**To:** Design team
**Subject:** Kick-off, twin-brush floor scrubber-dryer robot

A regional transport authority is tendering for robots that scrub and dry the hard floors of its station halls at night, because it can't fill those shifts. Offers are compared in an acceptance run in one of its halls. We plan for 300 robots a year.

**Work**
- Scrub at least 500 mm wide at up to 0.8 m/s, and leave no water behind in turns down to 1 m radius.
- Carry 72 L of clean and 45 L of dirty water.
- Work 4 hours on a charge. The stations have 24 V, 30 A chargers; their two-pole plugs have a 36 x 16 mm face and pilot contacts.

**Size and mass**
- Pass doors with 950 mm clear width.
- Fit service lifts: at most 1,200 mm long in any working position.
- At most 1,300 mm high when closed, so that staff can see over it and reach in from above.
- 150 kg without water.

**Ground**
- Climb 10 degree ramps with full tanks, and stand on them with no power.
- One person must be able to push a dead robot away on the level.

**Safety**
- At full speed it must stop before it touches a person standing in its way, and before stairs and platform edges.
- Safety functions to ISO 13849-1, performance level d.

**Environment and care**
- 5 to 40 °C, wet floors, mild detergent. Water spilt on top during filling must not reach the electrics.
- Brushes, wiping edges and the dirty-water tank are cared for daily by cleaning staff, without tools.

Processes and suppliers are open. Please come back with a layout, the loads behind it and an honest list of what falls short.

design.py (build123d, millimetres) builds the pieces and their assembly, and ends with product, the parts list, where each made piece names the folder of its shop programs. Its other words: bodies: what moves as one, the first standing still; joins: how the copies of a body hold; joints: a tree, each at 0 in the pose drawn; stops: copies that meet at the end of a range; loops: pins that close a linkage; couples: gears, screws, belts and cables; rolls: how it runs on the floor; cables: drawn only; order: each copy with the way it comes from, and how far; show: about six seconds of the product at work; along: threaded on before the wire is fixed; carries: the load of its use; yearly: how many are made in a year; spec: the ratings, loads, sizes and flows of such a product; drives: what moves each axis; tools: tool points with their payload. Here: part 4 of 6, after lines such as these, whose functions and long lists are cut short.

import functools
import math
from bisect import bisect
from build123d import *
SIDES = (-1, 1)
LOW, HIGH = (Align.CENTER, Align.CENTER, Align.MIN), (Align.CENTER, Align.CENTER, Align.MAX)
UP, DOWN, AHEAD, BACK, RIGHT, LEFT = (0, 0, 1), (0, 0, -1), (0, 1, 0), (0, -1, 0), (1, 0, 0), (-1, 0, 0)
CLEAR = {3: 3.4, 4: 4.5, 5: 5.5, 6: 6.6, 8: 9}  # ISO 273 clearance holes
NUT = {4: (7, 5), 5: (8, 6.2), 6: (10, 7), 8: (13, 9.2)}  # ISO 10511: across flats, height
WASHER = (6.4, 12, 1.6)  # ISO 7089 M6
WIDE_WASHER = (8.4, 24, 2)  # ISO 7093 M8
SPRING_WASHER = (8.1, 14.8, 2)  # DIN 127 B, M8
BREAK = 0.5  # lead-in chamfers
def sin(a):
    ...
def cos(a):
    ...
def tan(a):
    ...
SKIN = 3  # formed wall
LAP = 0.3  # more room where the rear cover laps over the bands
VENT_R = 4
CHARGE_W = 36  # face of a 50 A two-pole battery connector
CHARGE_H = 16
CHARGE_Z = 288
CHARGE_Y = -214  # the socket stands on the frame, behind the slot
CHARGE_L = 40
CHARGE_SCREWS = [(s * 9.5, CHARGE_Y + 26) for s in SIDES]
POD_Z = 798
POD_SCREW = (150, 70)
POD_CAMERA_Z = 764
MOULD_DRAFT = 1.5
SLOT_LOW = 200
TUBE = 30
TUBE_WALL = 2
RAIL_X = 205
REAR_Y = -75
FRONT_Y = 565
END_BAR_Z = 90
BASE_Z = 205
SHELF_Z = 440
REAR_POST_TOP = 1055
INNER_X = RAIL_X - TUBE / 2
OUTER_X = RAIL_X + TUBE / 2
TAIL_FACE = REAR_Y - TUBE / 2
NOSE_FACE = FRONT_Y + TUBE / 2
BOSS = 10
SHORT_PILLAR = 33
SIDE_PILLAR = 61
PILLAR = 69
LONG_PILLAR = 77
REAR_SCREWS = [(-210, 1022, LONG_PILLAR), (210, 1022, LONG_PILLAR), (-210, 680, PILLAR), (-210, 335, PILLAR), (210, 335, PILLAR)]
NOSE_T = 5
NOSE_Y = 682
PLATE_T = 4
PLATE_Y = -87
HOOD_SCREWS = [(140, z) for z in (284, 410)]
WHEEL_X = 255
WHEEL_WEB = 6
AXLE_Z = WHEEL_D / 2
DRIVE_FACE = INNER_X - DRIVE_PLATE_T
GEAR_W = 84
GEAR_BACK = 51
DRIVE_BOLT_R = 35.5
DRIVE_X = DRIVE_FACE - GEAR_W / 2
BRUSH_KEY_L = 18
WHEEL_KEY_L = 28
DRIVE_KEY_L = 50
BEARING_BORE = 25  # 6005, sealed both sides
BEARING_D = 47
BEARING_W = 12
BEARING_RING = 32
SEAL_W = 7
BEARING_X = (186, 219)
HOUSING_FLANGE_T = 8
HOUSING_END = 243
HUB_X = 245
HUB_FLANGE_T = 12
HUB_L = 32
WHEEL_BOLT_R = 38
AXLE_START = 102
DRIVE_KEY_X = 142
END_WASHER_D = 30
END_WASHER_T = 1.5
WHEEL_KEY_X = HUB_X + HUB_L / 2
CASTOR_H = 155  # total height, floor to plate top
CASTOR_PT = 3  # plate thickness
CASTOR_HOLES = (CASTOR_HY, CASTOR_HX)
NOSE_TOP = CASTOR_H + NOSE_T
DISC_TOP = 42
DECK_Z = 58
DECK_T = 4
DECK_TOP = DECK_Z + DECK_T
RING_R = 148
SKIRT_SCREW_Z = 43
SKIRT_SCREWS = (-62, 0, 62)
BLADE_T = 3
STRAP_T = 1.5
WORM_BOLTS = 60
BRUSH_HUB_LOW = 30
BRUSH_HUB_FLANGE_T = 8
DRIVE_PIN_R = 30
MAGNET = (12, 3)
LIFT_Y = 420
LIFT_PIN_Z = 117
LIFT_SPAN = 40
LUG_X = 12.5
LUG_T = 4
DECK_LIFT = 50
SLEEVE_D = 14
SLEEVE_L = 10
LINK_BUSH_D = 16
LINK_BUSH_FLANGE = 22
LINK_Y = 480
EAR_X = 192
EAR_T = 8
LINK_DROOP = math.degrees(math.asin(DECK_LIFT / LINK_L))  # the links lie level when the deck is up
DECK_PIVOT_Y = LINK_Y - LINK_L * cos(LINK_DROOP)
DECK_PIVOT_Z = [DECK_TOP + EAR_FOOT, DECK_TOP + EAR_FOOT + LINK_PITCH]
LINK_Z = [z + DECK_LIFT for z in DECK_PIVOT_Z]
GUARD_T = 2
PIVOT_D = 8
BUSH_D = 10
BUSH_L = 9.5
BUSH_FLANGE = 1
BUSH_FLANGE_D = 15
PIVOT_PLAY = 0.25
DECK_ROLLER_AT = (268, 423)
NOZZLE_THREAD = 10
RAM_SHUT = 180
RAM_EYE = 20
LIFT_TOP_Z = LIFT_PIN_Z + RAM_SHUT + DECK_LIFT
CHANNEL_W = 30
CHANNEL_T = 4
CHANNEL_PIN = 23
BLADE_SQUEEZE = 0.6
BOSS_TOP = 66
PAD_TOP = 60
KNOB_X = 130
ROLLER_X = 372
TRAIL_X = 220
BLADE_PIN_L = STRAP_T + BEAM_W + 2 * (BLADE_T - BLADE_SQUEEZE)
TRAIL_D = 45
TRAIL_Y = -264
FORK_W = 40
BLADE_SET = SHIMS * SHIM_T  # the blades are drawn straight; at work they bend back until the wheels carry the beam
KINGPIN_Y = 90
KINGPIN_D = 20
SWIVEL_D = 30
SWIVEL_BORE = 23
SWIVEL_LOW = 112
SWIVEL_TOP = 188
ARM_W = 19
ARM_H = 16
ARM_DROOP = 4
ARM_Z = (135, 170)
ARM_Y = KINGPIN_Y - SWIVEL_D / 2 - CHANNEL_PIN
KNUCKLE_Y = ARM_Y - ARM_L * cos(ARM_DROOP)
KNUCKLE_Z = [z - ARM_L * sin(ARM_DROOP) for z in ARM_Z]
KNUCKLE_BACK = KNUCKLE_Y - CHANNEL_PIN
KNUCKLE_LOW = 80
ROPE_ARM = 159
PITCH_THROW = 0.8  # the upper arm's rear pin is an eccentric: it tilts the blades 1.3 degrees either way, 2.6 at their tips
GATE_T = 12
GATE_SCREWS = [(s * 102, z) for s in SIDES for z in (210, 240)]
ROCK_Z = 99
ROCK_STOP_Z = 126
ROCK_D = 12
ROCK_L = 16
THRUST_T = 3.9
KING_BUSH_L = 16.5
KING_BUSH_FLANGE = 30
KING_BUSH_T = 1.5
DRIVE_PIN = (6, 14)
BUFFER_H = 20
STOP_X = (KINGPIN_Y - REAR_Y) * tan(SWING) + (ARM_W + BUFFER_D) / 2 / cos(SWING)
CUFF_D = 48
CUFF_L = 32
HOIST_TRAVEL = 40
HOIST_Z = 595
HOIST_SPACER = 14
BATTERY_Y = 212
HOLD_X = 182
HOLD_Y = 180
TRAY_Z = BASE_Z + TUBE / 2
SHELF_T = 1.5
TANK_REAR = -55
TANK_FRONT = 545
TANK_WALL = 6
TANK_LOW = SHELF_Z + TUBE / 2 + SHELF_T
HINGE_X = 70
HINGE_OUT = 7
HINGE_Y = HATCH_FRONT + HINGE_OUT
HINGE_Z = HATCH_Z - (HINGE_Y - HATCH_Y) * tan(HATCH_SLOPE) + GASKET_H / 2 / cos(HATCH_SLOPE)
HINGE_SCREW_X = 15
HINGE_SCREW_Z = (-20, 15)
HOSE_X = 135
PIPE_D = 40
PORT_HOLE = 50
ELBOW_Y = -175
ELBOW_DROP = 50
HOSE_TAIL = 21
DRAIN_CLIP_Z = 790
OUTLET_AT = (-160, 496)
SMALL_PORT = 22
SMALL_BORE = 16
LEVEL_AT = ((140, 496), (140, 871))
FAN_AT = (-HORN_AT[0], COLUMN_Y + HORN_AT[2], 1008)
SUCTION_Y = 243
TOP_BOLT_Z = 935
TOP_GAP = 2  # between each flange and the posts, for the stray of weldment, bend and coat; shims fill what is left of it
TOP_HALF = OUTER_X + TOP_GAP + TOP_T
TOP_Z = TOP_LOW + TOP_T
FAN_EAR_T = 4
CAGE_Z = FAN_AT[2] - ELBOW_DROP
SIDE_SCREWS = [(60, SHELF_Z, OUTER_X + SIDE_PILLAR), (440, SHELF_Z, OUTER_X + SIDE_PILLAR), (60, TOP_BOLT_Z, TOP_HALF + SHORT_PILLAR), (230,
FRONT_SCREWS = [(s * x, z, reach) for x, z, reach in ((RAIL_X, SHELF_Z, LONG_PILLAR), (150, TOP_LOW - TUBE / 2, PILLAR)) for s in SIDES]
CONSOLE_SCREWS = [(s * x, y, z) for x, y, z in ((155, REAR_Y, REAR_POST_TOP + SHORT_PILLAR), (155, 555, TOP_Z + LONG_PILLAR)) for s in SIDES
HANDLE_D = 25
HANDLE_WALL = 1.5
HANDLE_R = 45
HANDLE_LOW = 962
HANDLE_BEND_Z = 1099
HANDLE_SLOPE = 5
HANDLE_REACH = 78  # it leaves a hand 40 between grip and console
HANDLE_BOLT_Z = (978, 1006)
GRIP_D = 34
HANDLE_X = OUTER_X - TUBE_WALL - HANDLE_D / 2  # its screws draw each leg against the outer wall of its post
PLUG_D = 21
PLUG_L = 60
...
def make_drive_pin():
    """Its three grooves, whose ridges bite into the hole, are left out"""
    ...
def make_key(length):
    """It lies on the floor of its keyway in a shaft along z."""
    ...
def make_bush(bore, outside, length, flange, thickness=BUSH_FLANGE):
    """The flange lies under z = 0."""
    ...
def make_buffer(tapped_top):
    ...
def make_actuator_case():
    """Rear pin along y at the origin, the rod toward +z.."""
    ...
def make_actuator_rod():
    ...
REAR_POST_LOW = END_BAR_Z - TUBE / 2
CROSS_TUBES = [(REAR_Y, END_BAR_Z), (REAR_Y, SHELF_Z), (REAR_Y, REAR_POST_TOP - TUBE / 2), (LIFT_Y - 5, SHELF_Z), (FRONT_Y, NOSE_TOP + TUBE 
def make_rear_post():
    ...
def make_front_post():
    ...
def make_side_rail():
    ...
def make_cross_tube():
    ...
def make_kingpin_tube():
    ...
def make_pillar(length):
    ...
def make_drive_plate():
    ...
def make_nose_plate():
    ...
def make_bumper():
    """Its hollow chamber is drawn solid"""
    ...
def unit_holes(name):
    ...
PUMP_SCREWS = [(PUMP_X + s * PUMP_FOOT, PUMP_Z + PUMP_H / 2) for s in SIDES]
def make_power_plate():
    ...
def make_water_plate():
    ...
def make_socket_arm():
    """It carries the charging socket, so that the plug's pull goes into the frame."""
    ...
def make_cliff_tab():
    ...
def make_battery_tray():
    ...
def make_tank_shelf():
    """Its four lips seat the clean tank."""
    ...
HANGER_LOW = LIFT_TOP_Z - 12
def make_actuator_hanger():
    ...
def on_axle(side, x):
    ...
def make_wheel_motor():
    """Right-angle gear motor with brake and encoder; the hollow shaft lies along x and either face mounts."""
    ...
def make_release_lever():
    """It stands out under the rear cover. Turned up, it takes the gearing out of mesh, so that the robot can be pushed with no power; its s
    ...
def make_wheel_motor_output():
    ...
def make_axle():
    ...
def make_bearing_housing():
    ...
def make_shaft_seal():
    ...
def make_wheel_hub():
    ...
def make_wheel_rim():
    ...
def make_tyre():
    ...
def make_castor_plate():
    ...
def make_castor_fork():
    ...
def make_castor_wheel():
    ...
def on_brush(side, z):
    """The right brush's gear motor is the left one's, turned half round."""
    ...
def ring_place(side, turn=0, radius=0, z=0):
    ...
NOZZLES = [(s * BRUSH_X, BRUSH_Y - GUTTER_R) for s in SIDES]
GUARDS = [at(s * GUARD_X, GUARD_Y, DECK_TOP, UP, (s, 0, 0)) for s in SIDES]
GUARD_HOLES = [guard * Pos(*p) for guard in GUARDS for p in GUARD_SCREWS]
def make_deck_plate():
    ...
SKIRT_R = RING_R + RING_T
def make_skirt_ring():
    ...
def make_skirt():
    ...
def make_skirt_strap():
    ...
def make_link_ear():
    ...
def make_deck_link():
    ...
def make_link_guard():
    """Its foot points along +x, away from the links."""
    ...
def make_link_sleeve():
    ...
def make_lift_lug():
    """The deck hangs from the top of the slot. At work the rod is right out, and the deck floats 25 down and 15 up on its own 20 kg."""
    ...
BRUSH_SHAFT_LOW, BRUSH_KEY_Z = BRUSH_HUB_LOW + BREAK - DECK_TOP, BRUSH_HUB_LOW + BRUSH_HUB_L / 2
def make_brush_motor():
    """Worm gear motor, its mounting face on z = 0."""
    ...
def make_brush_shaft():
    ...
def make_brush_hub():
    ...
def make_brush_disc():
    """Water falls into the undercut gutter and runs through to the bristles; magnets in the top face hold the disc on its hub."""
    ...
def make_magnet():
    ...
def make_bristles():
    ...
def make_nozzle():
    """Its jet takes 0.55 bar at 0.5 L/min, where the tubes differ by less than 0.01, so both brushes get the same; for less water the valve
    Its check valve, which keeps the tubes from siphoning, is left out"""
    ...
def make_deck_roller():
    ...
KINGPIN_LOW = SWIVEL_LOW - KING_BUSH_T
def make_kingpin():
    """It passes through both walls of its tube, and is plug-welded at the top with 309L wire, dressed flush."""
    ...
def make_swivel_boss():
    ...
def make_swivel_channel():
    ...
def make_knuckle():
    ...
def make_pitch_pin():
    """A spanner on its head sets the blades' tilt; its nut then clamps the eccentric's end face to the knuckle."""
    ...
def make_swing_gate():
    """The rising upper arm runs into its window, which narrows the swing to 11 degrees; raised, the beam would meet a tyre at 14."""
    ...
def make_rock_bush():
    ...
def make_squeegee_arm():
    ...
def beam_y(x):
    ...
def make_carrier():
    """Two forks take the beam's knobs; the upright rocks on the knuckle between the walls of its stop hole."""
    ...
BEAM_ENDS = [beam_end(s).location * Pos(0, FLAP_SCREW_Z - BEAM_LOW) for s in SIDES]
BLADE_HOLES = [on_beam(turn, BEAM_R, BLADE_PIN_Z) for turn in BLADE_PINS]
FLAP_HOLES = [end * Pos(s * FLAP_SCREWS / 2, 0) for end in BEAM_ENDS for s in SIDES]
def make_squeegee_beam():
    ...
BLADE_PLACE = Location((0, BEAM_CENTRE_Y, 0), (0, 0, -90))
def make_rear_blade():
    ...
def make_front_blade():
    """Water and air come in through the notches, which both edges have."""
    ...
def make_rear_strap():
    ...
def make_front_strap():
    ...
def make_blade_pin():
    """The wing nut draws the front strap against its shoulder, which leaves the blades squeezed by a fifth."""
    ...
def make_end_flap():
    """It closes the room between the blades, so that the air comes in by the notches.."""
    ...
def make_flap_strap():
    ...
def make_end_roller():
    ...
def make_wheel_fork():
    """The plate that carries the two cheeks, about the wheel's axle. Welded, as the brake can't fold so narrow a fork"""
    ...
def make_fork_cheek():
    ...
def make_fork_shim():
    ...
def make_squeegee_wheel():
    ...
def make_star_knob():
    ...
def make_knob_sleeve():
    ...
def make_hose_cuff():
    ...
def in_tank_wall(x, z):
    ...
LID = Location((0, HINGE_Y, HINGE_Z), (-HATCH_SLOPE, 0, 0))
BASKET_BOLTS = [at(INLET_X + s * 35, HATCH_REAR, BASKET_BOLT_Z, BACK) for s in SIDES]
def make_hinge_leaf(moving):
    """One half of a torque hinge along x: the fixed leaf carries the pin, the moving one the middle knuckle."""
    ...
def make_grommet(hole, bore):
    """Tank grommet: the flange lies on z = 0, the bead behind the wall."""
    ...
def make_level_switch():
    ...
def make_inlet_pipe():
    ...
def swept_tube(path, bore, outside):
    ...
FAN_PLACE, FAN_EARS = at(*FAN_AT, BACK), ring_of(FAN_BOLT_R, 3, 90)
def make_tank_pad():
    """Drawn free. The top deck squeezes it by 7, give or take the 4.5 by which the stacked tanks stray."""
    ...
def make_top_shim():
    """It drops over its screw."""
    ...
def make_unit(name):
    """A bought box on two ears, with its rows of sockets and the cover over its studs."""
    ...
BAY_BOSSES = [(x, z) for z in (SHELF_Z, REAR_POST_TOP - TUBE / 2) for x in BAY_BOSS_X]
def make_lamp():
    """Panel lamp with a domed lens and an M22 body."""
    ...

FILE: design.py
def make_charging_socket():
    """Two screws hold it on its arm. The plug bridges its pilot contacts, which bars driving."""
    with BuildPart() as socket:
        extrude(rounded(CHARGE_W, CHARGE_H, VENT_R), CHARGE_L, dir=DOWN)
        for s in SIDES:
            block((s * 2, -5, -10), (s * 14, 5, 2), Mode.SUBTRACT)
        drilled([at(x, 0, CHARGE_Y - y, AHEAD) for x, y in CHARGE_SCREWS], CLEAR[3])
    return socket.part


def make_key_switch():
    """Off, on, and a sprung third place that resets the safety controller. The key comes out when it is on."""
    with BuildPart() as switch:
        add(turned([(0, -KEY_DEEP), (STOP_D / 2, -KEY_DEEP), (STOP_D / 2, 0), (STOP_COLLAR / 2, 0), (STOP_COLLAR / 2, 3, 1.5), (0, 3)]))
        drilled([Pos(0, 0, 3)], KEY_BARREL + 0.1, 18)
    return switch.part


def make_key_barrel():
    with BuildPart() as barrel:
        rod(Pos(0, 0, -15), KEY_BARREL, 18)
        block((-1, -4, -10), (1, 4, 3), Mode.SUBTRACT)
    return barrel.part


def make_filter_pad():
    with BuildPart() as pad:
        extrude(rounded(*PAD[:2], 8), PAD[2])
    return pad.part


def make_stop_body():
    with BuildPart() as body:
        Cylinder(STOP_COLLAR / 2, STOP_COLLAR_H, align=(Align.CENTER, Align.CENTER, Align.MIN))
        fillet(body.edges().group_by(Axis.Z)[-1], 1.2)
        Cylinder(STOP_D / 2, STOP_MAX_PANEL + STOP_NUT_H + 2, rotation=(180, 0, 0), align=(Align.CENTER, Align.CENTER, Align.MIN))
        with Locations((0, 0, STOP_COLLAR_H)):
            Cylinder(0.41 * STOP_D + 0.15, 2 * STOP_TRAVEL + 2, mode=Mode.SUBTRACT)  # the head's stem slides here
    return body.part


def make_stop_head():
    with BuildPart() as head:
        with Locations((0, 0, STOP_RISE - STOP_HEAD_H / 2)):
            Cylinder(STOP_HEAD / 2, STOP_HEAD_H)
        fillet(head.edges().group_by(Axis.Z)[-1], 0.5 * STOP_HEAD_H)
        fillet(head.edges().group_by(Axis.Z)[0], 1.5)
        with Locations((0, 0, STOP_COLLAR_H - 0.8)):
            Cylinder(0.41 * STOP_D, STOP_RISE - STOP_COLLAR_H - 2, align=(Align.CENTER, Align.CENTER, Align.MIN))
        if STOP_KEY_D:
            with Locations((0, 0, STOP_RISE - 1)):
                Cylinder(STOP_KEY_D / 2, 5, align=(Align.CENTER, Align.CENTER, Align.MIN))
            with Locations((0, 0, STOP_RISE + 4)):
                Box(2, 0.55 * STOP_KEY_D, 6, mode=Mode.SUBTRACT)  # keyway
        else:
            with BuildSketch(Plane.XY.offset(STOP_RISE)):  # arrows that show the way to turn
                for a in (0, 120, 240):
                    SlotArc(CenterArc((0, 0), 0.19 * STOP_HEAD, a, 60), 0.035 * STOP_HEAD)
                    with Locations(Location((0.19 * STOP_HEAD * math.cos(math.radians(a)), 0.19 * STOP_HEAD * math.sin(math.radians(a)), 0), (0, 0, a + 30))):
                        RegularPolygon(0.07 * STOP_HEAD, 3)
            extrude(amount=-0.7, mode=Mode.SUBTRACT)
    return head.part


def make_stop_nut():
    with BuildPart() as nut:
        with Locations((0, 0, -STOP_PANEL - STOP_NUT_H / 2)):
            Cylinder(STOP_NUT / 2, STOP_NUT_H)
            with PolarLocations(STOP_NUT / 2, 12):
                Cylinder(0.05 * STOP_NUT, STOP_NUT_H, mode=Mode.SUBTRACT)
            Cylinder(STOP_D / 2, STOP_NUT_H, mode=Mode.SUBTRACT)
    return nut.part


def make_stop_contacts():
    top = -STOP_MAX_PANEL - STOP_NUT_H - 2
    with BuildPart() as contacts:
        with Locations((0, 0, top - 3)):
            Box(STOP_COLLAR, STOP_COLLAR, 6)  # coupling on the body's end
        fillet(contacts.edges().filter_by(Axis.Z), 2)
        with Locations((0, 0, (top - 6 - STOP_DEEP) / 2)):
            with GridLocations(STOP_BLOCK_W, 0, STOP_BLOCKS, 1):
                Box(STOP_BLOCK_W - 0.3, STOP_BLOCK_L, STOP_DEEP + top - 6)
        if STOP_SCREW:
            with GridLocations(STOP_BLOCK_W, STOP_BLOCK_L, STOP_BLOCKS, 2):
                with Locations((0, 0, 8 - STOP_DEEP)):
                    Box(4.5, 12, 4.5, mode=Mode.SUBTRACT)  # the wire goes in at the block's end
            with GridLocations(STOP_BLOCK_W, STOP_BLOCK_L - 10, STOP_BLOCKS, 2):
                with Locations((0, 0, -STOP_DEEP)):
                    Cylinder(STOP_SCREW / 2 + 0.5, 6, mode=Mode.SUBTRACT)
                with Locations((0, 0, 2.2 - STOP_DEEP)):
                    Cylinder(STOP_SCREW / 2, 2.4)  # terminal screw, sunk
                with Locations((0, 0, 1 - STOP_DEEP)):
                    Box(STOP_SCREW, 1, 1.6, mode=Mode.SUBTRACT)
        else:
            with Locations((0, 0, -STOP_DEEP - STOP_TERM_L / 2)):
                with GridLocations(STOP_BLOCK_W, STOP_BLOCK_L - 1.6 * STOP_TERM_W, STOP_BLOCKS, 2):
                    Box(STOP_TERM_W, STOP_TERM_T, STOP_TERM_L)
    return contacts.part


SCREEN_PLACE = Location((0, SCREEN_Y, SCREEN_Z), (SCREEN_TILT, 0, 0))
DASH_Z = REAR_POST_TOP + BOSS


def make_screen():
    with BuildPart() as screen:
        extrude(rounded(*SCREEN[:2], SCREEN_CORNER), SCREEN[2])
        extrude(Pos(0, 0, SCREEN[2] - 1) * rounded(154, 87, 1), 1, mode=Mode.SUBTRACT)
        drilled([at(*p, 0, DOWN) for p in grid(SCREEN_SCREWS)], 4, 8)
    return screen.part


def make_dash_bracket():
    under = SCREEN_PLACE * Pos(0, 0, -DASH_T)
    knee, tip = under.position.Y - (under.position.Z - DASH_Z) / tan(SCREEN_TILT), (under * Pos(0, SCREEN_SCREWS[1] / 2 + 10, 0)).position
    with BuildPart() as bracket:
        extrude(folded([(TAIL_FACE, DASH_Z), (knee, DASH_Z), (tip.Y, tip.Z)], DASH_T, Plane.YZ), DASH_W / 2, both=True)
        drilled([Pos(s * DASH_BOSS_X, REAR_Y, DASH_Z) for s in SIDES], CLEAR[6])
        drilled([SCREEN_PLACE * Pos(*p) for p in grid(SCREEN_SCREWS)], CLEAR[4], DASH_T)
        drilled([SCREEN_PLACE], 40, DASH_T)
    return bracket.part


def make_camera():
    """Its back on z = 0, with two M3 holes."""
    with BuildPart() as camera:
        extrude(rounded(*CAMERA[:2], 6), CAMERA[2])
        drilled([Pos(x, 0, CAMERA[2]) for x in (-28, -6, 28)], 10, 1)
        drilled([at(s * CAMERA_HOLE, 0, 0, DOWN) for s in SIDES], 3, 5)
    return camera.part


TURRET_H, TURRET_WALL, TURRET_CORNER = TURRET_TOP - TURRET_LOW, 3, 30
CAMERA_Y, CAMERA_Z = TURRET[1] / 2 - CAMERA[2] - 1, TURRET_H - TURRET_WALL - CAMERA[1] / 2 - 1
FRONT_CAMERA = at(0, TURRET_Y + CAMERA_Y, TURRET_LOW + CAMERA_Z, AHEAD)
LIDAR_SCREWS = ring_of(LIDAR_BOLT_R, 3, 30)
TURRET_COVE = TURRET_WALL / 2  # where walls and cups meet the roof, inside
RIB_ROOT = TURRET_WALL / 4  # it stays clear of the camera's back
CAMERA_NOTCH_H = TURRET_H - TURRET_WALL - 0.3
CAMERA_NOTCH_LEAN = 3  # of its edges, along which the mould's halves shut
# Drilled after moulding: the camera's screws in the rib, and the way for their key in the back wall
TURRET_HOLES = [(at(s * CAMERA_HOLE, y, CAMERA_Z, BACK), d) for s in SIDES for y, d in ((-TURRET[1] / 2, 8), (CAMERA_Y - TURRET_WALL, CLEAR[3]))]


def turret_wells(grown):
    """Cups that reach down to the pillars."""
    for p in grid(TURRET_SCREWS):
        with Locations(Pos(*p, TURRET_WALL - grown)):
            Cone(6.5 + grown, 6.5 + grown + TURRET_H * tan(MOULD_DRAFT), TURRET_H, align=LOW, mode=Mode.SUBTRACT)


def turret_outside():
    with BuildPart() as form:
        extrude(rounded(*TURRET, TURRET_CORNER), TURRET_H, taper=MOULD_DRAFT)
        fillet(form.faces().sort_by(Axis.Z)[-1].edges(), TURRET_WALL)
        turret_wells(0)
    return form.part


def turret_room():
    """The hollow, the camera's notch and the holes along the pull."""
    top, wall = TURRET_H - TURRET_WALL, TURRET_WALL
    with BuildPart() as room:
        extrude(rounded(TURRET[0] - 2 * wall, TURRET[1] - 2 * wall, TURRET_CORNER - wall), top, taper=MOULD_DRAFT)
        turret_wells(wall)
        fillet(room.faces().sort_by(Axis.Z)[-1].edges(), TURRET_COVE)
        extrude(Pos(0, CAMERA_Y - wall / 2, CAMERA_Z - 8) * rounded(64, wall - 0.6, 1), top - CAMERA_Z + 8, taper=-0.8, mode=Mode.SUBTRACT)
        fillet(room.faces().sort_by(Axis.Z)[-1].inner_wires().sort_by(SortBy.LENGTH)[-1].edges(), RIB_ROOT)
        half = CAMERA[0] / 2 + BREAK
        foot = half + CAMERA_NOTCH_H * tan(CAMERA_NOTCH_LEAN)
        extrude(outline([(-foot, 0), (foot, 0), (half, CAMERA_NOTCH_H), (-half, CAMERA_NOTCH_H)], Plane.XZ.offset(-CAMERA_Y - 10)), CAMERA[2], dir=AHEAD)
        for p, z, d in [*[(p, 0, CLEAR[6]) for p in grid(TURRET_SCREWS)], *[(p, top, CLEAR[4]) for p in LIDAR_SCREWS], ((0, 0), top, 20)]:
            rod(Pos(*p, z), d, wall)
    return room.part


def make_turret():
    with BuildPart() as turret:
        add(turret_outside())
        add(turret_room(), mode=Mode.SUBTRACT)
        for place, d in TURRET_HOLES:
            drilled([place], d, 2 * TURRET_WALL)
    return turret.part


def make_lidar():
    r = LIDAR_D / 2
    with BuildPart() as lidar:
        add(turned([(0, 0), (r, 0), (r, 18), (r - 2, 19), (r - 2, 56), (r, 57), (r, LIDAR_H, 5), (0, LIDAR_H)]))
        drilled([at(*p, 0, DOWN) for p in LIDAR_SCREWS], 4, 8)
    return lidar.part


SLOT_ROOF = Location((0, SCANNER_Y, SLOT_ROOF_Z), (-SCANNER_TILT, 0, 0))  # its underside
FLOOR_SENSORS = [SLOT_ROOF * Pos(*p) for p in FLOOR_SENSOR_AT]


def under_roof(y, lift=0):
    """y and z of a point so far above the underside of the slot's roof."""
    return y, SLOT_ROOF_Z + (SCANNER_Y - y) * tan(SCANNER_TILT) + lift / cos(SCANNER_TILT)


def slot_liner_as_cut():
    """Roof, back and floor of the sensor slot."""
    front, low, bow = NOSE_Y - 4, SLOT_LOW - LINER_T, 44
    with BuildPart() as liner:
        extrude(folded([under_roof(front, LINER_T), under_roof(LINER_Y, LINER_T), (LINER_Y, low), (front, low)], LINER_T, Plane.YZ), LINER_HALF, both=True)
        for edge in (Pos(0, front, low), SLOT_ROOF * Pos(0, front - SCANNER_Y)):
            with BuildSketch(Plane(edge)):
                with BuildLine():
                    ThreePointArc((-LINER_HALF, -bow), (0, -1), (LINER_HALF, -bow))
                    Polyline((LINER_HALF, -bow), (LINER_HALF, bow), (-LINER_HALF, bow), (-LINER_HALF, -bow))
                make_face()
            extrude(amount=2 * LINER_T, both=True, mode=Mode.SUBTRACT)
        drilled([at(s * RAIL_X, LINER_Y, LINER_Z, AHEAD) for s in SIDES], CLEAR[6])
        drilled([at(s * SONAR_X, LINER_Y, LINER_Z, AHEAD) for s in SIDES], SONAR_D + 0.5)
        for place, pitch, middle in ((SLOT_ROOF, SCANNER_SCREW, 16), *[(p, FLOOR_SENSOR_SCREW, 12) for p in FLOOR_SENSORS]):
            drilled([place * Pos(s * pitch, 0, LINER_T) for s in SIDES], CLEAR[4], LINER_T)
            drilled([place * Pos(0, 0, LINER_T)], middle, LINER_T)
    return liner.part


def make_slot_liner():
    return edges_broken(slot_liner_as_cut(), LINER_T)


def make_scanner_mount():
    """An angle under the slot's roof; its leg bears on the slot's back and keeps the scan at its tilt."""
    back = LINER_Y + LINER_T
    with BuildPart() as mount:
        extrude(folded([under_roof(SCANNER_Y + SCANNER_BASE[1] / 2), under_roof(back), (back, SLOT_LOW + 2 * LINER_T)], SCANNER_MOUNT_T, Plane.YZ), SCANNER_MOUNT_W / 2, both=True)
        for k, d in ((-1, CLEAR[4]), (0, 16), (1, CLEAR[4])):
            drilled([SLOT_ROOF * Pos(k * SCANNER_SCREW, 0)], d, SCANNER_MOUNT_T)
    return mount.part


def make_scanner():
    """It hangs from z = 0."""
    (wide, long, base), (top, bottom, head), (cap, end) = SCANNER_BASE, SCANNER_HEAD, SCANNER_CAP
    chin = -base - head
    with BuildPart() as scanner:
        extrude(rounded(wide, long, 6), base, dir=DOWN)
        add(turned([(0, chin - end), (cap / 2, chin - end, 2), (cap / 2, chin), (bottom / 2, chin, 3), (top / 2, -base), (0, -base)]))
        drilled([Pos(s * SCANNER_SCREW, 0) for s in SIDES], 4, 10)
    return scanner.part


def make_floor_sensor():
    """It hangs from z = 0, and its window looks ahead and down."""
    wide, long, high = FLOOR_SENSOR
    chin = long / 2 - high * tan(FLOOR_SENSOR_TILT)
    with BuildPart() as sensor:
        extrude(outline([(-long / 2, 0), (-long / 2, -high, 3), (chin, -high, 2), (long / 2, 0)], Plane.YZ), wide / 2, both=True)
        window = at(0, (chin + long / 2) / 2, -high / 2, (0, cos(FLOOR_SENSOR_TILT), -sin(FLOOR_SENSOR_TILT)))
        drilled([window * Pos(s * 7, 0) for s in SIDES], 10, 1)
        drilled([Pos(s * FLOOR_SENSOR_SCREW, 0) for s in SIDES], 4, 8)
    return sensor.part


def make_sonar():
    with BuildPart() as sonar:
        add(turned([(0, -26), (SONAR_D / 2, -26), (SONAR_D / 2, 0), (12, 0), (12, 6), (8, 6), (8, 5), (0, 5)]))
    return sonar.part


# ======== Handle

def handle_path(start=0):
    """Up from the left post, back and across, and down into the right one."""
    turn = 90 + HANDLE_SLOPE
    knee = HANDLE_R * tan(turn / 2)
    reach = knee + HANDLE_REACH + HANDLE_R
    side = [(REAR_Y, HANDLE_LOW), (REAR_Y, HANDLE_BEND_Z + knee), (REAR_Y - reach * cos(HANDLE_SLOPE), HANDLE_BEND_Z + knee - reach * sin(HANDLE_SLOPE))]
    with BuildLine() as path:
        FilletPolyline(*[(-HANDLE_X, *p) for p in side], *[(HANDLE_X, *p) for p in side[::-1]], radius=HANDLE_R)
    line = path.wire()
    return line.trim(start / line.length, 1 - start / line.length) if start else line


HANDLE_HOLES = [at(s * (HANDLE_X + HANDLE_D / 2), REAR_Y, z, (s, 0, 0)) for s in SIDES for z in HANDLE_BOLT_Z]


def make_handle():
    with BuildPart() as handle:
        add(swept_tube(handle_path(), HANDLE_D - 2 * HANDLE_WALL, HANDLE_D))
        drilled(HANDLE_HOLES, CLEAR[6], HANDLE_D / 2)
    return handle.part


def make_handle_plug():
    """It closes the leg's end and takes its two screws."""
    with BuildPart() as plug:
        rod(Pos(), PLUG_D, PLUG_L)
        drilled([at(0, 0, z - PLUG_LOW, RIGHT) for z in HANDLE_BOLT_Z], 6)
    return plug.part


def make_grip():
    return swept_tube(handle_path(HANDLE_BEND_Z - HANDLE_LOW + 12), HANDLE_D, GRIP_D)


# ======== Where the copies lie

def across(x, y, z, side=1):
    """A place that looks out sideways."""
    return at(side * x, y, z, (side, 0, 0), AHEAD)


def on_rear_cover(x, z, inset):
    """The place square to the rear cover at x and z, inset under its outer face, looking in."""
    turn = min(steps(240, 300, 600), key=lambda t: abs(hull_point(z, t).X - x))
    p = hull_point(z, turn)
    n = (hull_point(z + 1, turn) - hull_point(z - 1, turn)).cross(hull_point(z, turn + 0.1) - hull_point(z, turn - 0.1)).normalized()
    return at(x, p.Y + (inset - LAP) / n.Y, z, tuple(n), tuple(n.cross(Vector(UP))))


def unit_place(name):
    return at(UNITS[name][0], BAY_Y if name in BAY_UNITS else PLATE_Y, UNITS[name][1], BACK)


FLIP = Rot(180, 0, 0)
DASH_BOSSES = [Pos(s * DASH_BOSS_X, REAR_Y, REAR_POST_TOP) for s in SIDES]
STOP_BOSSES = [Pos(s * STOP_X, REAR_Y, END_BAR_Z + TUBE / 2) for s in SIDES]
LINER_BOSSES = [at(s * RAIL_X, NOSE_FACE, LINER_Z, AHEAD) for s in SIDES]
CLIP_BOSS = at(INNER_X, REAR_Y, DRAIN_CLIP_Z, LEFT)
PLATE_BOSSES = [at(x, TAIL_FACE, z, BACK) for x, z in BAY_BOSSES]
FAN_BOSSES = [FAN_PLACE * Pos(*p, -BUFFER_H - BOSS) for p in FAN_EARS]
TURRET_PILLARS = [Pos(x, TURRET_Y + y, TOP_Z) for x, y in grid(TURRET_SCREWS)]
STRAP_BOSSES = [at(s * HOLD_X, HOLD_Y, TRAY_Z, DOWN) for s in SIDES]
# The harness is clipped under the kingpin's tube, along the left rail and on the top deck
CLIP_BOSSES = [*[(at(s * 78, KINGPIN_Y, BASE_Z - TUBE / 2, DOWN, (-s, 0, 0)), "Kingpin tube-1") for s in SIDES], *[(at(-OUTER_X, y, SHELF_Z, LEFT, DOWN), "Side rail-3") for y in (120, 340)],
               *[(Pos(174, y, TOP_Z), "Top deck-1") for y in (150, 420)]]
CLIPS = [p * Pos(clip_screw(CLIP_D), 0, BOSS) * Rot(0, 0, 180) for p, _ in CLIP_BOSSES]
PIPE_BOSS = at(HOSE_X + clip_screw(PIPE_D), REAR_Y, REAR_POST_TOP - TUBE, DOWN)
PIPE_CLIP = PIPE_BOSS * Pos(-clip_screw(PIPE_D), 0, BOSS)
HOOD_PILLARS = [at(x, PLATE_Y, z, BACK) for x, z in HOOD_SCREWS]
FRONT_POSTS, REAR_POSTS = ["Front post-1", "Front post-2"], ["Rear post-1", "Rear post-2"]
# Welded pillars by length: place, and the copy that each stands on
PILLARS = {
    BOSS: [*zip(PLATE_BOSSES, ["Cross tube-2"] * 2 + ["Cross tube-3"] * 2), *[(p, "Cross tube-3") for p in DASH_BOSSES], *[(p, "Cross tube-1") for p in STOP_BOSSES],
           *zip(LINER_BOSSES, FRONT_POSTS), (CLIP_BOSS, "Rear post-2"), *[(p, "Fan plate-1") for p in FAN_BOSSES], *[(p, "Battery tray-1") for p in STRAP_BOSSES], *CLIP_BOSSES,
           (PIPE_BOSS, "Cross tube-3")],
    SHORT_PILLAR: [*[(Pos(x, y, REAR_POST_TOP), "Cross tube-3") for x, y, _ in CONSOLE_SCREWS[:2]], *[(across(TOP_HALF, y, z, s), "Top deck-1") for s in SIDES for y, z, _ in SIDE_SCREWS[2:]],
                   *[(across(OUTER_X - SHORT_PILLAR, y, TOP_BOLT_Z, s), posts[s > 0]) for s in SIDES for y, posts in ((REAR_Y, REAR_POSTS), (FRONT_Y, FRONT_POSTS))]],
    SIDE_PILLAR: [(across(OUTER_X, y, z, s), f"Side rail-{k}") for s, k in ((-1, 3), (1, 4)) for y, z, _ in SIDE_SCREWS[:2]] + [(p, "Power plate-1") for p in HOOD_PILLARS],
    PILLAR: [*[(at(x, TAIL_FACE, z, BACK), REAR_POSTS[x > 0]) for x, z, _ in REAR_SCREWS[2:]], *[(at(x, NOSE_FACE, z, AHEAD), "Cross tube-7") for x, z, _ in FRONT_SCREWS[2:]],
             *[(p, "Top deck-1") for p in TURRET_PILLARS]],
    LONG_PILLAR: [*[(at(x, TAIL_FACE, z, BACK), REAR_POSTS[x > 0]) for x, z, _ in REAR_SCREWS[:2]], *[(at(x, NOSE_FACE, z, AHEAD), FRONT_POSTS[x > 0]) for x, z, _ in FRONT_SCREWS[:2]],
                  *[(Pos(x, y, TOP_Z), "Top deck-1") for x, y, _ in CONSOLE_SCREWS[2:]]]}
PILLAR_NAMES = {BOSS: "Boss", SHORT_PILLAR: "Short pillar", SIDE_PILLAR: "Side pillar", PILLAR: "Pillar", LONG_PILLAR: "Long pillar"}

LINK_X = EAR_X + EAR_T + PIVOT_PLAY + BUSH_FLANGE
LINKS = [(s, k) for s in SIDES for k in (0, 1)]
LINK_PIVOTS = [(s, y, z) for s, k in LINKS for y, z in ((LINK_Y, LINK_Z[k]), (DECK_PIVOT_Y, DECK_PIVOT_Z[k]))]
ARM_PIVOTS = [(y, z) for k in (0, 1) for y, z in ((ARM_Y, ARM_Z[k]), (KNUCKLE_Y, KNUCKLE_Z[k]))]
TRAIL_AXLES = [(s * TRAIL_X, TRAIL_Y, TRAIL_D / 2 + BLADE_SET) for s in SIDES]
CLEVISES = [at(-CHANNEL_W / 2, y, z, RIGHT) for y, z in (*ARM_PIVOTS[:3], (LIFT_Y, LIFT_TOP_Z))]
PITCH_PIN = at(-CHANNEL_W / 2, KNUCKLE_Y, KNUCKLE_Z[1] + PITCH_THROW, RIGHT)
GATE_BOLTS = [at(x, PLATE_Y, z, BACK) for x, z in GATE_SCREWS]
LINK_SEATS = [across(EAR_X + EAR_T, y, z, s) for s, y, z in LINK_PIVOTS]
WIDE_PINS = [*[at(x - FORK_W / 2, y, z, RIGHT) for x, y, z in TRAIL_AXLES], at(-LIFT_SPAN / 2, LIFT_Y, LIFT_PIN_Z, RIGHT)]
ROCK_PIVOT = at(0, KNUCKLE_BACK, ROCK_Z, BACK)
DECK_ROLLERS = [Pos(s * DECK_ROLLER_AT[0], DECK_ROLLER_AT[1], DECK_TOP) for s in SIDES]
END_ROLLERS = [Pos(s * ROLLER_X, beam_y(ROLLER_X), PAD_TOP) for s in SIDES]
KNOBS = [Pos(s * KNOB_X, beam_y(KNOB_X), BOSS_TOP) for s in SIDES]
SKIRT_SPOTS = [(s, turn) for s in SIDES for turn in SKIRT_SCREWS]
SHAFT_ENDS = [*[on_axle(s, HUB_X + HUB_L) for s in SIDES], *[on_brush(s, BRUSH_HUB_LOW) * FLIP for s in SIDES], at(0, KINGPIN_Y, KINGPIN_LOW, DOWN)]
HOIST_Y = BAY_Y - HOIST_SPACER - RAM_EYE / 2
HOIST_EYE_Z = HOIST_Z - RAM_SHUT - HOIST_TRAVEL
ROPE_TERMINAL = at(0, HOIST_Y + RAM_EYE / 2, HOIST_EYE_Z, AHEAD, LEFT)
ROPE_SEAT = at(0, ARM_Y - ROPE_ARM * cos(ARM_DROOP), ARM_Z[1] - ROPE_ARM * sin(ARM_DROOP), (0, -sin(ARM_DROOP), cos(ARM_DROOP))) * Pos(0, 0, ARM_H / 2)
TOP_SCREWS = [across(TOP_HALF, y, TOP_BOLT_Z, s) for s in SIDES for y in (REAR_Y, FRONT_Y)]
TOP_SHIMS = [at(x, y, TOP_BOLT_Z, RIGHT) for x in (-OUTER_X - TOP_GAP, OUTER_X) for y in (REAR_Y, FRONT_Y)]
HANDLE_SCREWS = [p * Pos(0, 0, TUBE_WALL) for p in HANDLE_HOLES]
WHEEL_BOLTS = [on_axle(s, HUB_X + HUB_FLANGE_T + WHEEL_WEB) * Pos(*p) for s in SIDES for p in ring_of(WHEEL_BOLT_R, 4, 45)]
BASKET_NUTS = [p * Pos(0, 0, -TANK_WALL) * FLIP for p in BASKET_BOLTS]
INLET_CUFF = Pos(HOSE_X, ELBOW_Y, INLET_Z - ELBOW_DROP + HOSE_TAIL - 1 - CUFF_L)
HOIST_BOLT = at(0, HOIST_Y - RAM_EYE / 2, HOIST_Z, BACK)
CASTOR_PLACE = at(0, FRONT_Y, CASTOR_H, UP, AHEAD)
CASTOR_BOLTS = [Pos(x, FRONT_Y + y, NOSE_TOP) for x, y in grid(CASTOR_HOLES)]
SMALL_PORTS = [in_tank_wall(*p) for p in (OUTLET_AT, *LEVEL_AT)]
HINGE_LEAVES = [[Pos(s * HINGE_X, HINGE_Y, HINGE_Z) for s in SIDES], [LID * Pos(s * HINGE_X, 0, 0) for s in SIDES]]
HINGE_NUTS = [p * at(s * HINGE_SCREW_X, -HINGE_OUT, z, AHEAD) for leaves, z in zip(HINGE_LEAVES, HINGE_SCREW_Z) for p in leaves for s in SIDES]
SONARS = [at(s * SONAR_X, LINER_Y + LINER_T, LINER_Z, AHEAD) for s in SIDES]
CLIFF_SENSORS = [*[at(*p, CASTOR_H, DOWN) for p in FRONT_CLIFFS], *[at(*p, CLIFF_TAB_Z, DOWN) for p in REAR_CLIFFS]]
SCANNER = SLOT_ROOF * Pos(0, 0, -SCANNER_MOUNT_T)
COVER_SEATS = [*CONSOLE_SEATS, *SIDE_SEATS[-1], *SIDE_SEATS[1], *FRONT_SEATS, *REAR_SEATS]
BRACKET_SCREWS = [*[p * Pos(0, 0, BOSS + t) for places, t in ((DASH_BOSSES, DASH_T), (LINER_BOSSES, LINER_T), ([CLIP_BOSS], 3)) for p in places],
                  *[FAN_PLACE * Pos(*p, FAN_EAR_T) for p in FAN_EARS]]
UNIT_SCREWS = [*[unit_place(name) * Pos(*p, UNIT_EAR_T) for name in UNITS for p in unit_holes(name)], *[at(x, PLATE_Y - UNIT_EAR_T, z, BACK) for x, z in PUMP_SCREWS]]
SENSOR_SCREWS = [*[SCREEN_PLACE * Pos(*p, -DASH_T) * FLIP for p in grid(SCREEN_SCREWS)], *[at(x, TURRET_Y + y, TURRET_TOP - TURRET_WALL, DOWN) for x, y in LIDAR_SCREWS],
                 *[p * Pos(s * FLOOR_SENSOR_SCREW, 0, LINER_T) for p in FLOOR_SENSORS for s in SIDES]]
POD_CAMERA = on_rear_cover(0, POD_CAMERA_Z, -0.1) * FLIP
CAMERA_SCREWS = [camera * at(s * CAMERA_HOLE, 0, -wall, DOWN) for camera, wall in ((FRONT_CAMERA, TURRET_WALL), (POD_CAMERA, SKIN + 0.2)) for s in SIDES]

POD_SCREWS = [at(x, on_rear_cover(x, POD_Z + z, SKIN + 0.2).position.Y, POD_Z + z, AHEAD) for x, z in grid(POD_SCREW)]
BOARD_PLACE = at(BOARD_AT[0], BAY_Y - BOARD_STAND, BOARD_AT[1], BACK)
STOP_PLACE, PUMP_PLACE = Pos(*ESTOP_AT), Pos(PUMP_X, WATER_Y, PUMP_Z)
TAP_AT, CAGE_AT = (PUMP_X - FILTER_INLET, WATER_Y, TAP_Z), (FAN_AT[0], SUCTION_Y, CAGE_Z)

if __name__ == "__main__":
    pillars = {length: make_pillar(length) for length in PILLARS}
    rear_post, front_post, side_rail, cross_tube, drive_plate, link_ear = make_rear_post(), make_front_post(), make_side_rail(), make_cross_tube(), make_drive_plate(), make_link_ear()
    wheel_motor, wheel_output, axle, housing, shaft_seal = make_wheel_motor(), make_wheel_motor_output(), make_axle(), make_bearing_housing(), make_shaft_seal()
    inner_ring, outer_ring = make_washer(BEARING_BORE, BEARING_RING, BEARING_W), make_washer(BEARING_RING, BEARING_D, BEARING_W)
    wheel_hub, rim, tyre, drive_key, wheel_key, brush_key = make_wheel_hub(), make_wheel_rim(), make_tyre(), make_key(DRIVE_KEY_L), make_key(WHEEL_KEY_L), make_key(BRUSH_KEY_L)
    end_washer, spring_washer, end_screw, drive_pin, magnet = make_washer(8.4, END_WASHER_D, END_WASHER_T), make_washer(*SPRING_WASHER), make_end_screw(), make_drive_pin(), make_magnet()
    skirt_ring, skirt, skirt_strap, deck_link, lift_lug = make_skirt_ring(), make_skirt(), make_skirt_strap(), make_deck_link(), make_lift_lug()
    brush_motor, brush_shaft, brush_hub, brush_disc, bristles = make_brush_motor(), make_brush_shaft(), make_brush_hub(), make_brush_disc(), make_bristles()
    nozzle, deck_roller, end_roller, arm, fork, trail_wheel, knob = make_nozzle(), make_deck_roller(), make_end_roller(), make_squeegee_arm(), make_wheel_fork(), make_squeegee_wheel(), make_star_knob()
    bush, king_bush = make_bush(PIVOT_D, BUSH_D, BUSH_L, BUSH_FLANGE_D), make_bush(KINGPIN_D, SWIVEL_BORE, KING_BUSH_L, KING_BUSH_FLANGE, KING_BUSH_T)
    lift_bush, rock_bush, shim, flap, flap_strap = make_bush(PIVOT_D, BUSH_D, (LIFT_SPAN - RAM_EYE) / 2, BUSH_FLANGE_D), make_rock_bush(), make_fork_shim(), make_end_flap(), make_flap_strap()
    cuff, hose_clamp, clip_band, clip_liner = make_hose_cuff(), make_hose_clamp(CUFF_D), make_clip_band(CLIP_D), make_clip_liner(CLIP_D)
    cheek, inlet_pipe, plug_bar, nozzle_nut = make_fork_cheek(), make_inlet_pipe(), make_handle_plug(), make_panel_nut(NOZZLE_THREAD, 16)
    blade_pin, wing_nut, knob_sleeve, disc_spring, wave_washer = make_blade_pin(), make_wing_nut(), make_knob_sleeve(), make_disc_spring(), make_wave_washer()
    cliff_tab, link_guard, top_shim, thumb_screw = make_cliff_tab(), make_link_guard(), make_top_shim(), make_thumb_screw()
    ram_case, ram_rod, stop_buffer, fan_buffer = make_actuator_case(), make_actuator_rod(), make_buffer(False), make_buffer(True)
    small_grommet, large_grommet, level_switch = make_grommet(SMALL_PORT, SMALL_BORE), make_grommet(PORT_HOLE, PIPE_D), make_level_switch()
    fixed_leaf, moving_leaf, lamp, sonar, camera = make_hinge_leaf(0), make_hinge_leaf(1), make_lamp(), make_sonar(), make_camera()
    cap = {size: make_cap_screw(*size) for size in ((3, 6), (3, 14), (3, 20), (4, 8), (6, 10), (6, 16), (6, 30), (8, 20), (8, 35), (8, 50))}
    button = {size: make_button_screw(*size) for size in ((4, 12), (5, 16), (5, 20), (6, 10), (6, 12))}
    shoulder = {length: make_shoulder_screw(PIVOT_D, length) for length in (16, 30, 40)}
    link_bush, link_sleeve, link_washer = make_bush(SLEEVE_D, LINK_BUSH_D, BUSH_L, LINK_BUSH_FLANGE), make_link_sleeve(), make_washer(*WIDE_WASHER)
    release_lever, tank_pad, floor_sensor, contactor = make_release_lever(), make_tank_pad(), make_floor_sensor(), make_unit("Contactor")
    nut, washer, rivet_nut = {d: make_lock_nut(d) for d in NUT}, make_washer(*WASHER), make_rivet_nut()
    tapping, lamp_nut, sonar_nut, board_spacer = make_tapping_screw(), make_panel_nut(22, 26), make_panel_nut(SONAR_D, 24), make_washer(3.2, 6, BOARD_STAND)
    assembly = Compound(children=[
        *[Pos(s * RAIL_X, REAR_Y, REAR_POST_LOW) * rear_post for s in SIDES],  # Rear post
        *[Pos(s * RAIL_X, FRONT_Y, NOSE_TOP) * front_post for s in SIDES],  # Front post
        *[at(s * RAIL_X, REAR_Y + TUBE / 2, z, AHEAD) * side_rail for z in (BASE_Z, SHELF_Z) for s in SIDES],  # Side rail
        *[at(-INNER_X, y, z, RIGHT) * cross_tube for y, z in CROSS_TUBES],  # Cross tube
        at(-INNER_X, KINGPIN_Y, BASE_Z, RIGHT, UP) * make_kingpin_tube(),  # Kingpin tube-1
        Pos(0, KINGPIN_Y, KINGPIN_LOW) * make_kingpin(),  # Kingpin-1
        *[at(x, 0, AXLE_Z, RIGHT) * drive_plate for x in (-INNER_X, DRIVE_FACE)],  # Drive plate
        Pos(0, 0, CASTOR_H) * make_nose_plate(),  # Nose plate-1
        at(0, PLATE_Y + PLATE_T, 0, BACK) * make_power_plate(),  # Power plate-1
        at(0, PLATE_Y + PLATE_T, 0, BACK) * make_water_plate(),  # Water plate-1
        Pos(0, 0, CHARGE_Z - CHARGE_H / 2 - PLATE_T) * make_socket_arm(),  # Socket arm-1
        *[Pos(*p, CLIFF_TAB_Z) * cliff_tab for p in REAR_CLIFFS],  # Cliff tab
        Pos(0, BATTERY_Y, TRAY_Z) * make_battery_tray(),  # Battery tray-1
        Pos(0, (TANK_REAR + TANK_FRONT) / 2, TANK_LOW - SHELF_T) * make_tank_shelf(),  # Tank shelf-1
        Pos(0, LIFT_Y - CHANNEL_PIN, HANGER_LOW) * make_actuator_hanger(),  # Actuator hanger-1
        *[at(x, y, z, RIGHT, (0, way, 0)) * link_ear for y, z, way in ((LINK_Y, BASE_Z - TUBE / 2, -1), (DECK_PIVOT_Y, DECK_TOP, 1)) for x in (-EAR_X - EAR_T, EAR_X)],  # Link ear
        *[p * pillars[BOSS] for p, _ in PILLARS[BOSS]],  # Boss
        *[p * pillars[SHORT_PILLAR] for p, _ in PILLARS[SHORT_PILLAR]],  # Short pillar
        *[p * pillars[SIDE_PILLAR] for p, _ in PILLARS[SIDE_PILLAR]],  # Side pillar
        *[p * pillars[PILLAR] for p, _ in PILLARS[PILLAR]],  # Pillar
        *[p * pillars[LONG_PILLAR] for p, _ in PILLARS[LONG_PILLAR]],  # Long pillar
        Pos() * make_bumper(),  # Bumper-1

        *[Pos(s * DRIVE_X, 0, AXLE_Z) * wheel_motor for s in SIDES],  # Wheel motor
        *[on_axle(s, DRIVE_FACE - GEAR_W) * wheel_output for s in SIDES],  # Wheel motor output
        *[at(s * DRIVE_X, -GEAR_BACK, AXLE_Z, BACK, (-s, 0, 0)) * release_lever for s in SIDES],  # Release lever
        *[on_axle(s, AXLE_START) * axle for s in SIDES],  # Axle
        *[on_axle(s, DRIVE_KEY_X) * drive_key for s in SIDES],  # Drive key
        *[on_axle(s, WHEEL_KEY_X) * wheel_key for s in SIDES],  # Wheel key
        *[on_axle(s, x) * inner_ring for s in SIDES for x in BEARING_X],  # Bearing inner ring
        *[on_axle(s, x) * outer_ring for s in SIDES for x in BEARING_X],  # Bearing outer ring
        *[on_axle(s, BEARING_X[1] + BEARING_W) * wave_washer for s in SIDES],  # Wave washer
        *[on_axle(s, INNER_X) * housing for s in SIDES],  # Bearing housing
        *[on_axle(s, HOUSING_END - SEAL_W) * shaft_seal for s in SIDES],  # Shaft seal
        *[on_axle(s, INNER_X + HOUSING_FLANGE_T) * Pos(*p) * cap[6, 30] for s in SIDES for p in ring_of(DRIVE_BOLT_R, 4, 45)],  # Drive screw
        *[on_axle(s, HUB_X) * wheel_hub for s in SIDES],  # Wheel hub
        *[p * end_washer for p in SHAFT_ENDS],  # End washer
        *[p * spring_washer for p in [end * Pos(0, 0, END_WASHER_T) for end in SHAFT_ENDS] + WHEEL_BOLTS],  # Spring washer
        *[p * Pos(0, 0, END_WASHER_T + SPRING_WASHER[2]) * end_screw for p in SHAFT_ENDS],  # End screw
        *[on_axle(s, WHEEL_X) * rim for s in SIDES],  # Wheel rim
        *[on_axle(s, WHEEL_X) * tyre for s in SIDES],  # Tyre
        *[p * Pos(0, 0, SPRING_WASHER[2]) * cap[8, 20] for p in WHEEL_BOLTS],  # Wheel bolt
        CASTOR_PLACE * make_castor_plate(),  # Castor plate-1
        CASTOR_PLACE * make_castor_fork(),  # Castor fork-1
        CASTOR_PLACE * make_castor_wheel(),  # Castor wheel-1
        *[p * cap[8, 20] for p in CASTOR_BOLTS],  # Castor bolt
        *[p * FLIP * Pos(0, 0, CASTOR_PT + NOSE_T) * nut[8] for p in CASTOR_BOLTS],  # Castor nut

        Pos(0, 0, DECK_Z) * make_deck_plate(),  # Deck plate-1
        *[on_brush(s, 0) * Rot(0, 0, 180) * skirt_ring for s in SIDES],  # Skirt ring
        *[on_brush(s, 0) * Rot(0, 0, 180) * skirt for s in SIDES],  # Skirt
        *[on_brush(s, 0) * Rot(0, 0, 180) * skirt_strap for s in SIDES],  # Skirt strap
        *[ring_place(s, turn, SKIRT_R + BLADE_T + STRAP_T, SKIRT_SCREW_Z) * button[4, 12] for s, turn in SKIRT_SPOTS],  # Skirt screw
        *[ring_place(s, turn, RING_R - 0.05, SKIRT_SCREW_Z) * FLIP * nut[4] for s, turn in SKIRT_SPOTS],  # Skirt nut
        *[at(x, LIFT_Y, DECK_TOP, RIGHT) * lift_lug for x in (-LUG_X - LUG_T, LUG_X)],  # Lift lug
        *[on_brush(s, DECK_TOP) * brush_motor for s in SIDES],  # Brush motor
        *[on_brush(s, DECK_TOP) * brush_shaft for s in SIDES],  # Brush motor shaft
        *[on_brush(s, DECK_Z) * Pos(*p) * FLIP * cap[6, 16] for s in SIDES for p in grid((WORM_BOLTS, WORM_BOLTS))],  # Brush motor screw
        *[on_brush(s, BRUSH_KEY_Z) * brush_key for s in SIDES],  # Brush key
        *[on_brush(s, BRUSH_HUB_LOW) * brush_hub for s in SIDES],  # Brush hub
        *[on_brush(s, DISC_TOP + BRUSH_HUB_FLANGE_T - DRIVE_PIN[1]) * Pos(*p) * drive_pin for s in SIDES for p in ring_of(DRIVE_PIN_R, 3, 60)],  # Drive pin
        *[on_brush(s, 0) * brush_disc for s in SIDES],  # Brush disc
        *[on_brush(s, DISC_TOP - MAGNET[1]) * Pos(*p) * magnet for s in SIDES for p in ring_of(DRIVE_PIN_R, 3)],  # Brush magnet
        *[on_brush(s, 0) * bristles for s in SIDES],  # Bristles
        *[Pos(*p, DECK_TOP) * nozzle for p in NOZZLES],  # Nozzle
        *[Pos(*p, DECK_Z) * FLIP * nozzle_nut for p in NOZZLES],  # Nozzle nut
        *[p * deck_roller for p in DECK_ROLLERS],  # Deck roller
        *[p * shoulder[16] for p in DECK_ROLLERS + END_ROLLERS],  # Roller screw
        *[p * Pos(0, 0, -DECK_T) * FLIP * nut[6] for p in DECK_ROLLERS],  # Roller nut
        *[at(s * LINK_X, (LINK_Y + DECK_PIVOT_Y) / 2, LINK_Z[k] - DECK_LIFT / 2, (s, 0, 0), (0, cos(LINK_DROOP), sin(LINK_DROOP))) * deck_link for s, k in LINKS],  # Deck link
        *[across(LINK_X, y, z, s) * link_bush for s, y, z in LINK_PIVOTS],  # Link bush
        *[p * link_sleeve for p in LINK_SEATS],  # Link sleeve
        *[p * Pos(0, 0, SLEEVE_L) * link_washer for p in LINK_SEATS],  # Link washer
        *[p * Pos(0, 0, SLEEVE_L + WIDE_WASHER[2]) * cap[8, 20] for p in LINK_SEATS],  # Link screw
        *[p * link_guard for p in GUARDS],  # Link guard
        *[p * Pos(0, 0, GUARD_T) * cap[4, 8] for p in GUARD_HOLES],  # Guard screw
        *[p * ram_case for p in (at(0, LIFT_Y, LIFT_TOP_Z, DOWN, BACK), at(0, HOIST_Y, HOIST_Z, DOWN))],  # Actuator
        *[p * ram_rod for p in (at(0, LIFT_Y, LIFT_PIN_Z, DOWN, BACK), at(0, HOIST_Y, HOIST_EYE_Z, DOWN))],  # Actuator rod
        *[across(LIFT_SPAN / 2 - BUSH_FLANGE, LIFT_Y, LIFT_PIN_Z, s) * FLIP * lift_bush for s in SIDES],  # Lift bush

        Pos(0, KINGPIN_Y, SWIVEL_LOW) * make_swivel_boss(),  # Swivel boss-1
        at(0, KINGPIN_Y - SWIVEL_D / 2, SWIVEL_LOW, UP, LEFT) * make_swivel_channel(),  # Swivel channel-1
        *[at(0, KINGPIN_Y, z, way) * king_bush for z, way in ((SWIVEL_LOW, UP), (SWIVEL_TOP, DOWN))],  # Kingpin bush
        *[at(0, (ARM_Y + KNUCKLE_Y) / 2, (a + b) / 2, RIGHT, (0, cos(ARM_DROOP), sin(ARM_DROOP))) * arm for a, b in zip(ARM_Z, KNUCKLE_Z)],  # Squeegee arm
        *[across(ARM_W / 2, y, z, s) * FLIP * bush for y, z in ARM_PIVOTS for s in SIDES],  # Arm bush
        Pos(0, KNUCKLE_BACK, KNUCKLE_LOW) * make_knuckle(),  # Knuckle-1
        *[p * shoulder[30] for p in CLEVISES],  # Pivot screw
        *[p * shoulder[40] for p in WIDE_PINS],  # Long pivot screw
        PITCH_PIN * make_pitch_pin(),  # Pitch pin-1
        *[p * FLIP * nut[6] for p in [*CLEVISES, PITCH_PIN, *WIDE_PINS]],  # Pivot nut
        at(0, KNUCKLE_BACK, ROCK_STOP_Z, BACK) * pillars[BOSS],  # Stop pin-1
        *[at(0, y, ROCK_Z, way) * rock_bush for y, way in ((KNUCKLE_BACK - THRUST_T, BACK), (KNUCKLE_BACK - ROCK_L + THRUST_T, AHEAD))],  # Rock bush
        ROCK_PIVOT * make_shoulder_screw(ROCK_D, ROCK_L),  # Rock screw-1
        ROCK_PIVOT * Pos(0, 0, -CHANNEL_T) * FLIP * make_square_nut(),  # Rock nut-1
        *[p * Pos(0, 0, BOSS) * stop_buffer for p in STOP_BOSSES],  # Swing buffer
        at(0, PLATE_Y + PLATE_T + GATE_T, 0, BACK) * make_swing_gate(),  # Swing gate-1
        *[p * cap[6, 30] for p in GATE_BOLTS],  # Gate screw
        *[p * FLIP * Pos(0, 0, PLATE_T + GATE_T) * washer for p in GATE_BOLTS],  # Gate washer
        *[p * FLIP * Pos(0, 0, PLATE_T + GATE_T + WASHER[2]) * nut[6] for p in GATE_BOLTS],  # Gate nut
        Pos(0, 0, BOSS_TOP) * make_carrier(),  # Carrier-1
        Pos() * make_squeegee_beam(),  # Squeegee beam-1
        BLADE_PLACE * make_rear_blade(),  # Rear blade-1
        BLADE_PLACE * make_front_blade(),  # Front blade-1
        BLADE_PLACE * make_rear_strap(),  # Rear strap-1
        BLADE_PLACE * make_front_strap(),  # Front strap-1
        *[p * Pos(0, 0, -BLADE_SQUEEZE) * flap for p in BEAM_ENDS],  # End flap
        *[p * Pos(0, 0, BLADE_T - BLADE_SQUEEZE) * flap_strap for p in BEAM_ENDS],  # Flap strap
        *[p * Pos(0, 0, BLADE_T + STRAP_T - BLADE_SQUEEZE) * thumb_screw for p in FLAP_HOLES],  # Flap screw
        *[p * Pos(0, 0, BLADE_T + STRAP_T - BLADE_SQUEEZE) * blade_pin for p in BLADE_HOLES],  # Blade pin
        *[p * FLIP * Pos(0, 0, BLADE_PIN_L - BLADE_T + BLADE_SQUEEZE) * wing_nut for p in BLADE_HOLES],  # Blade nut
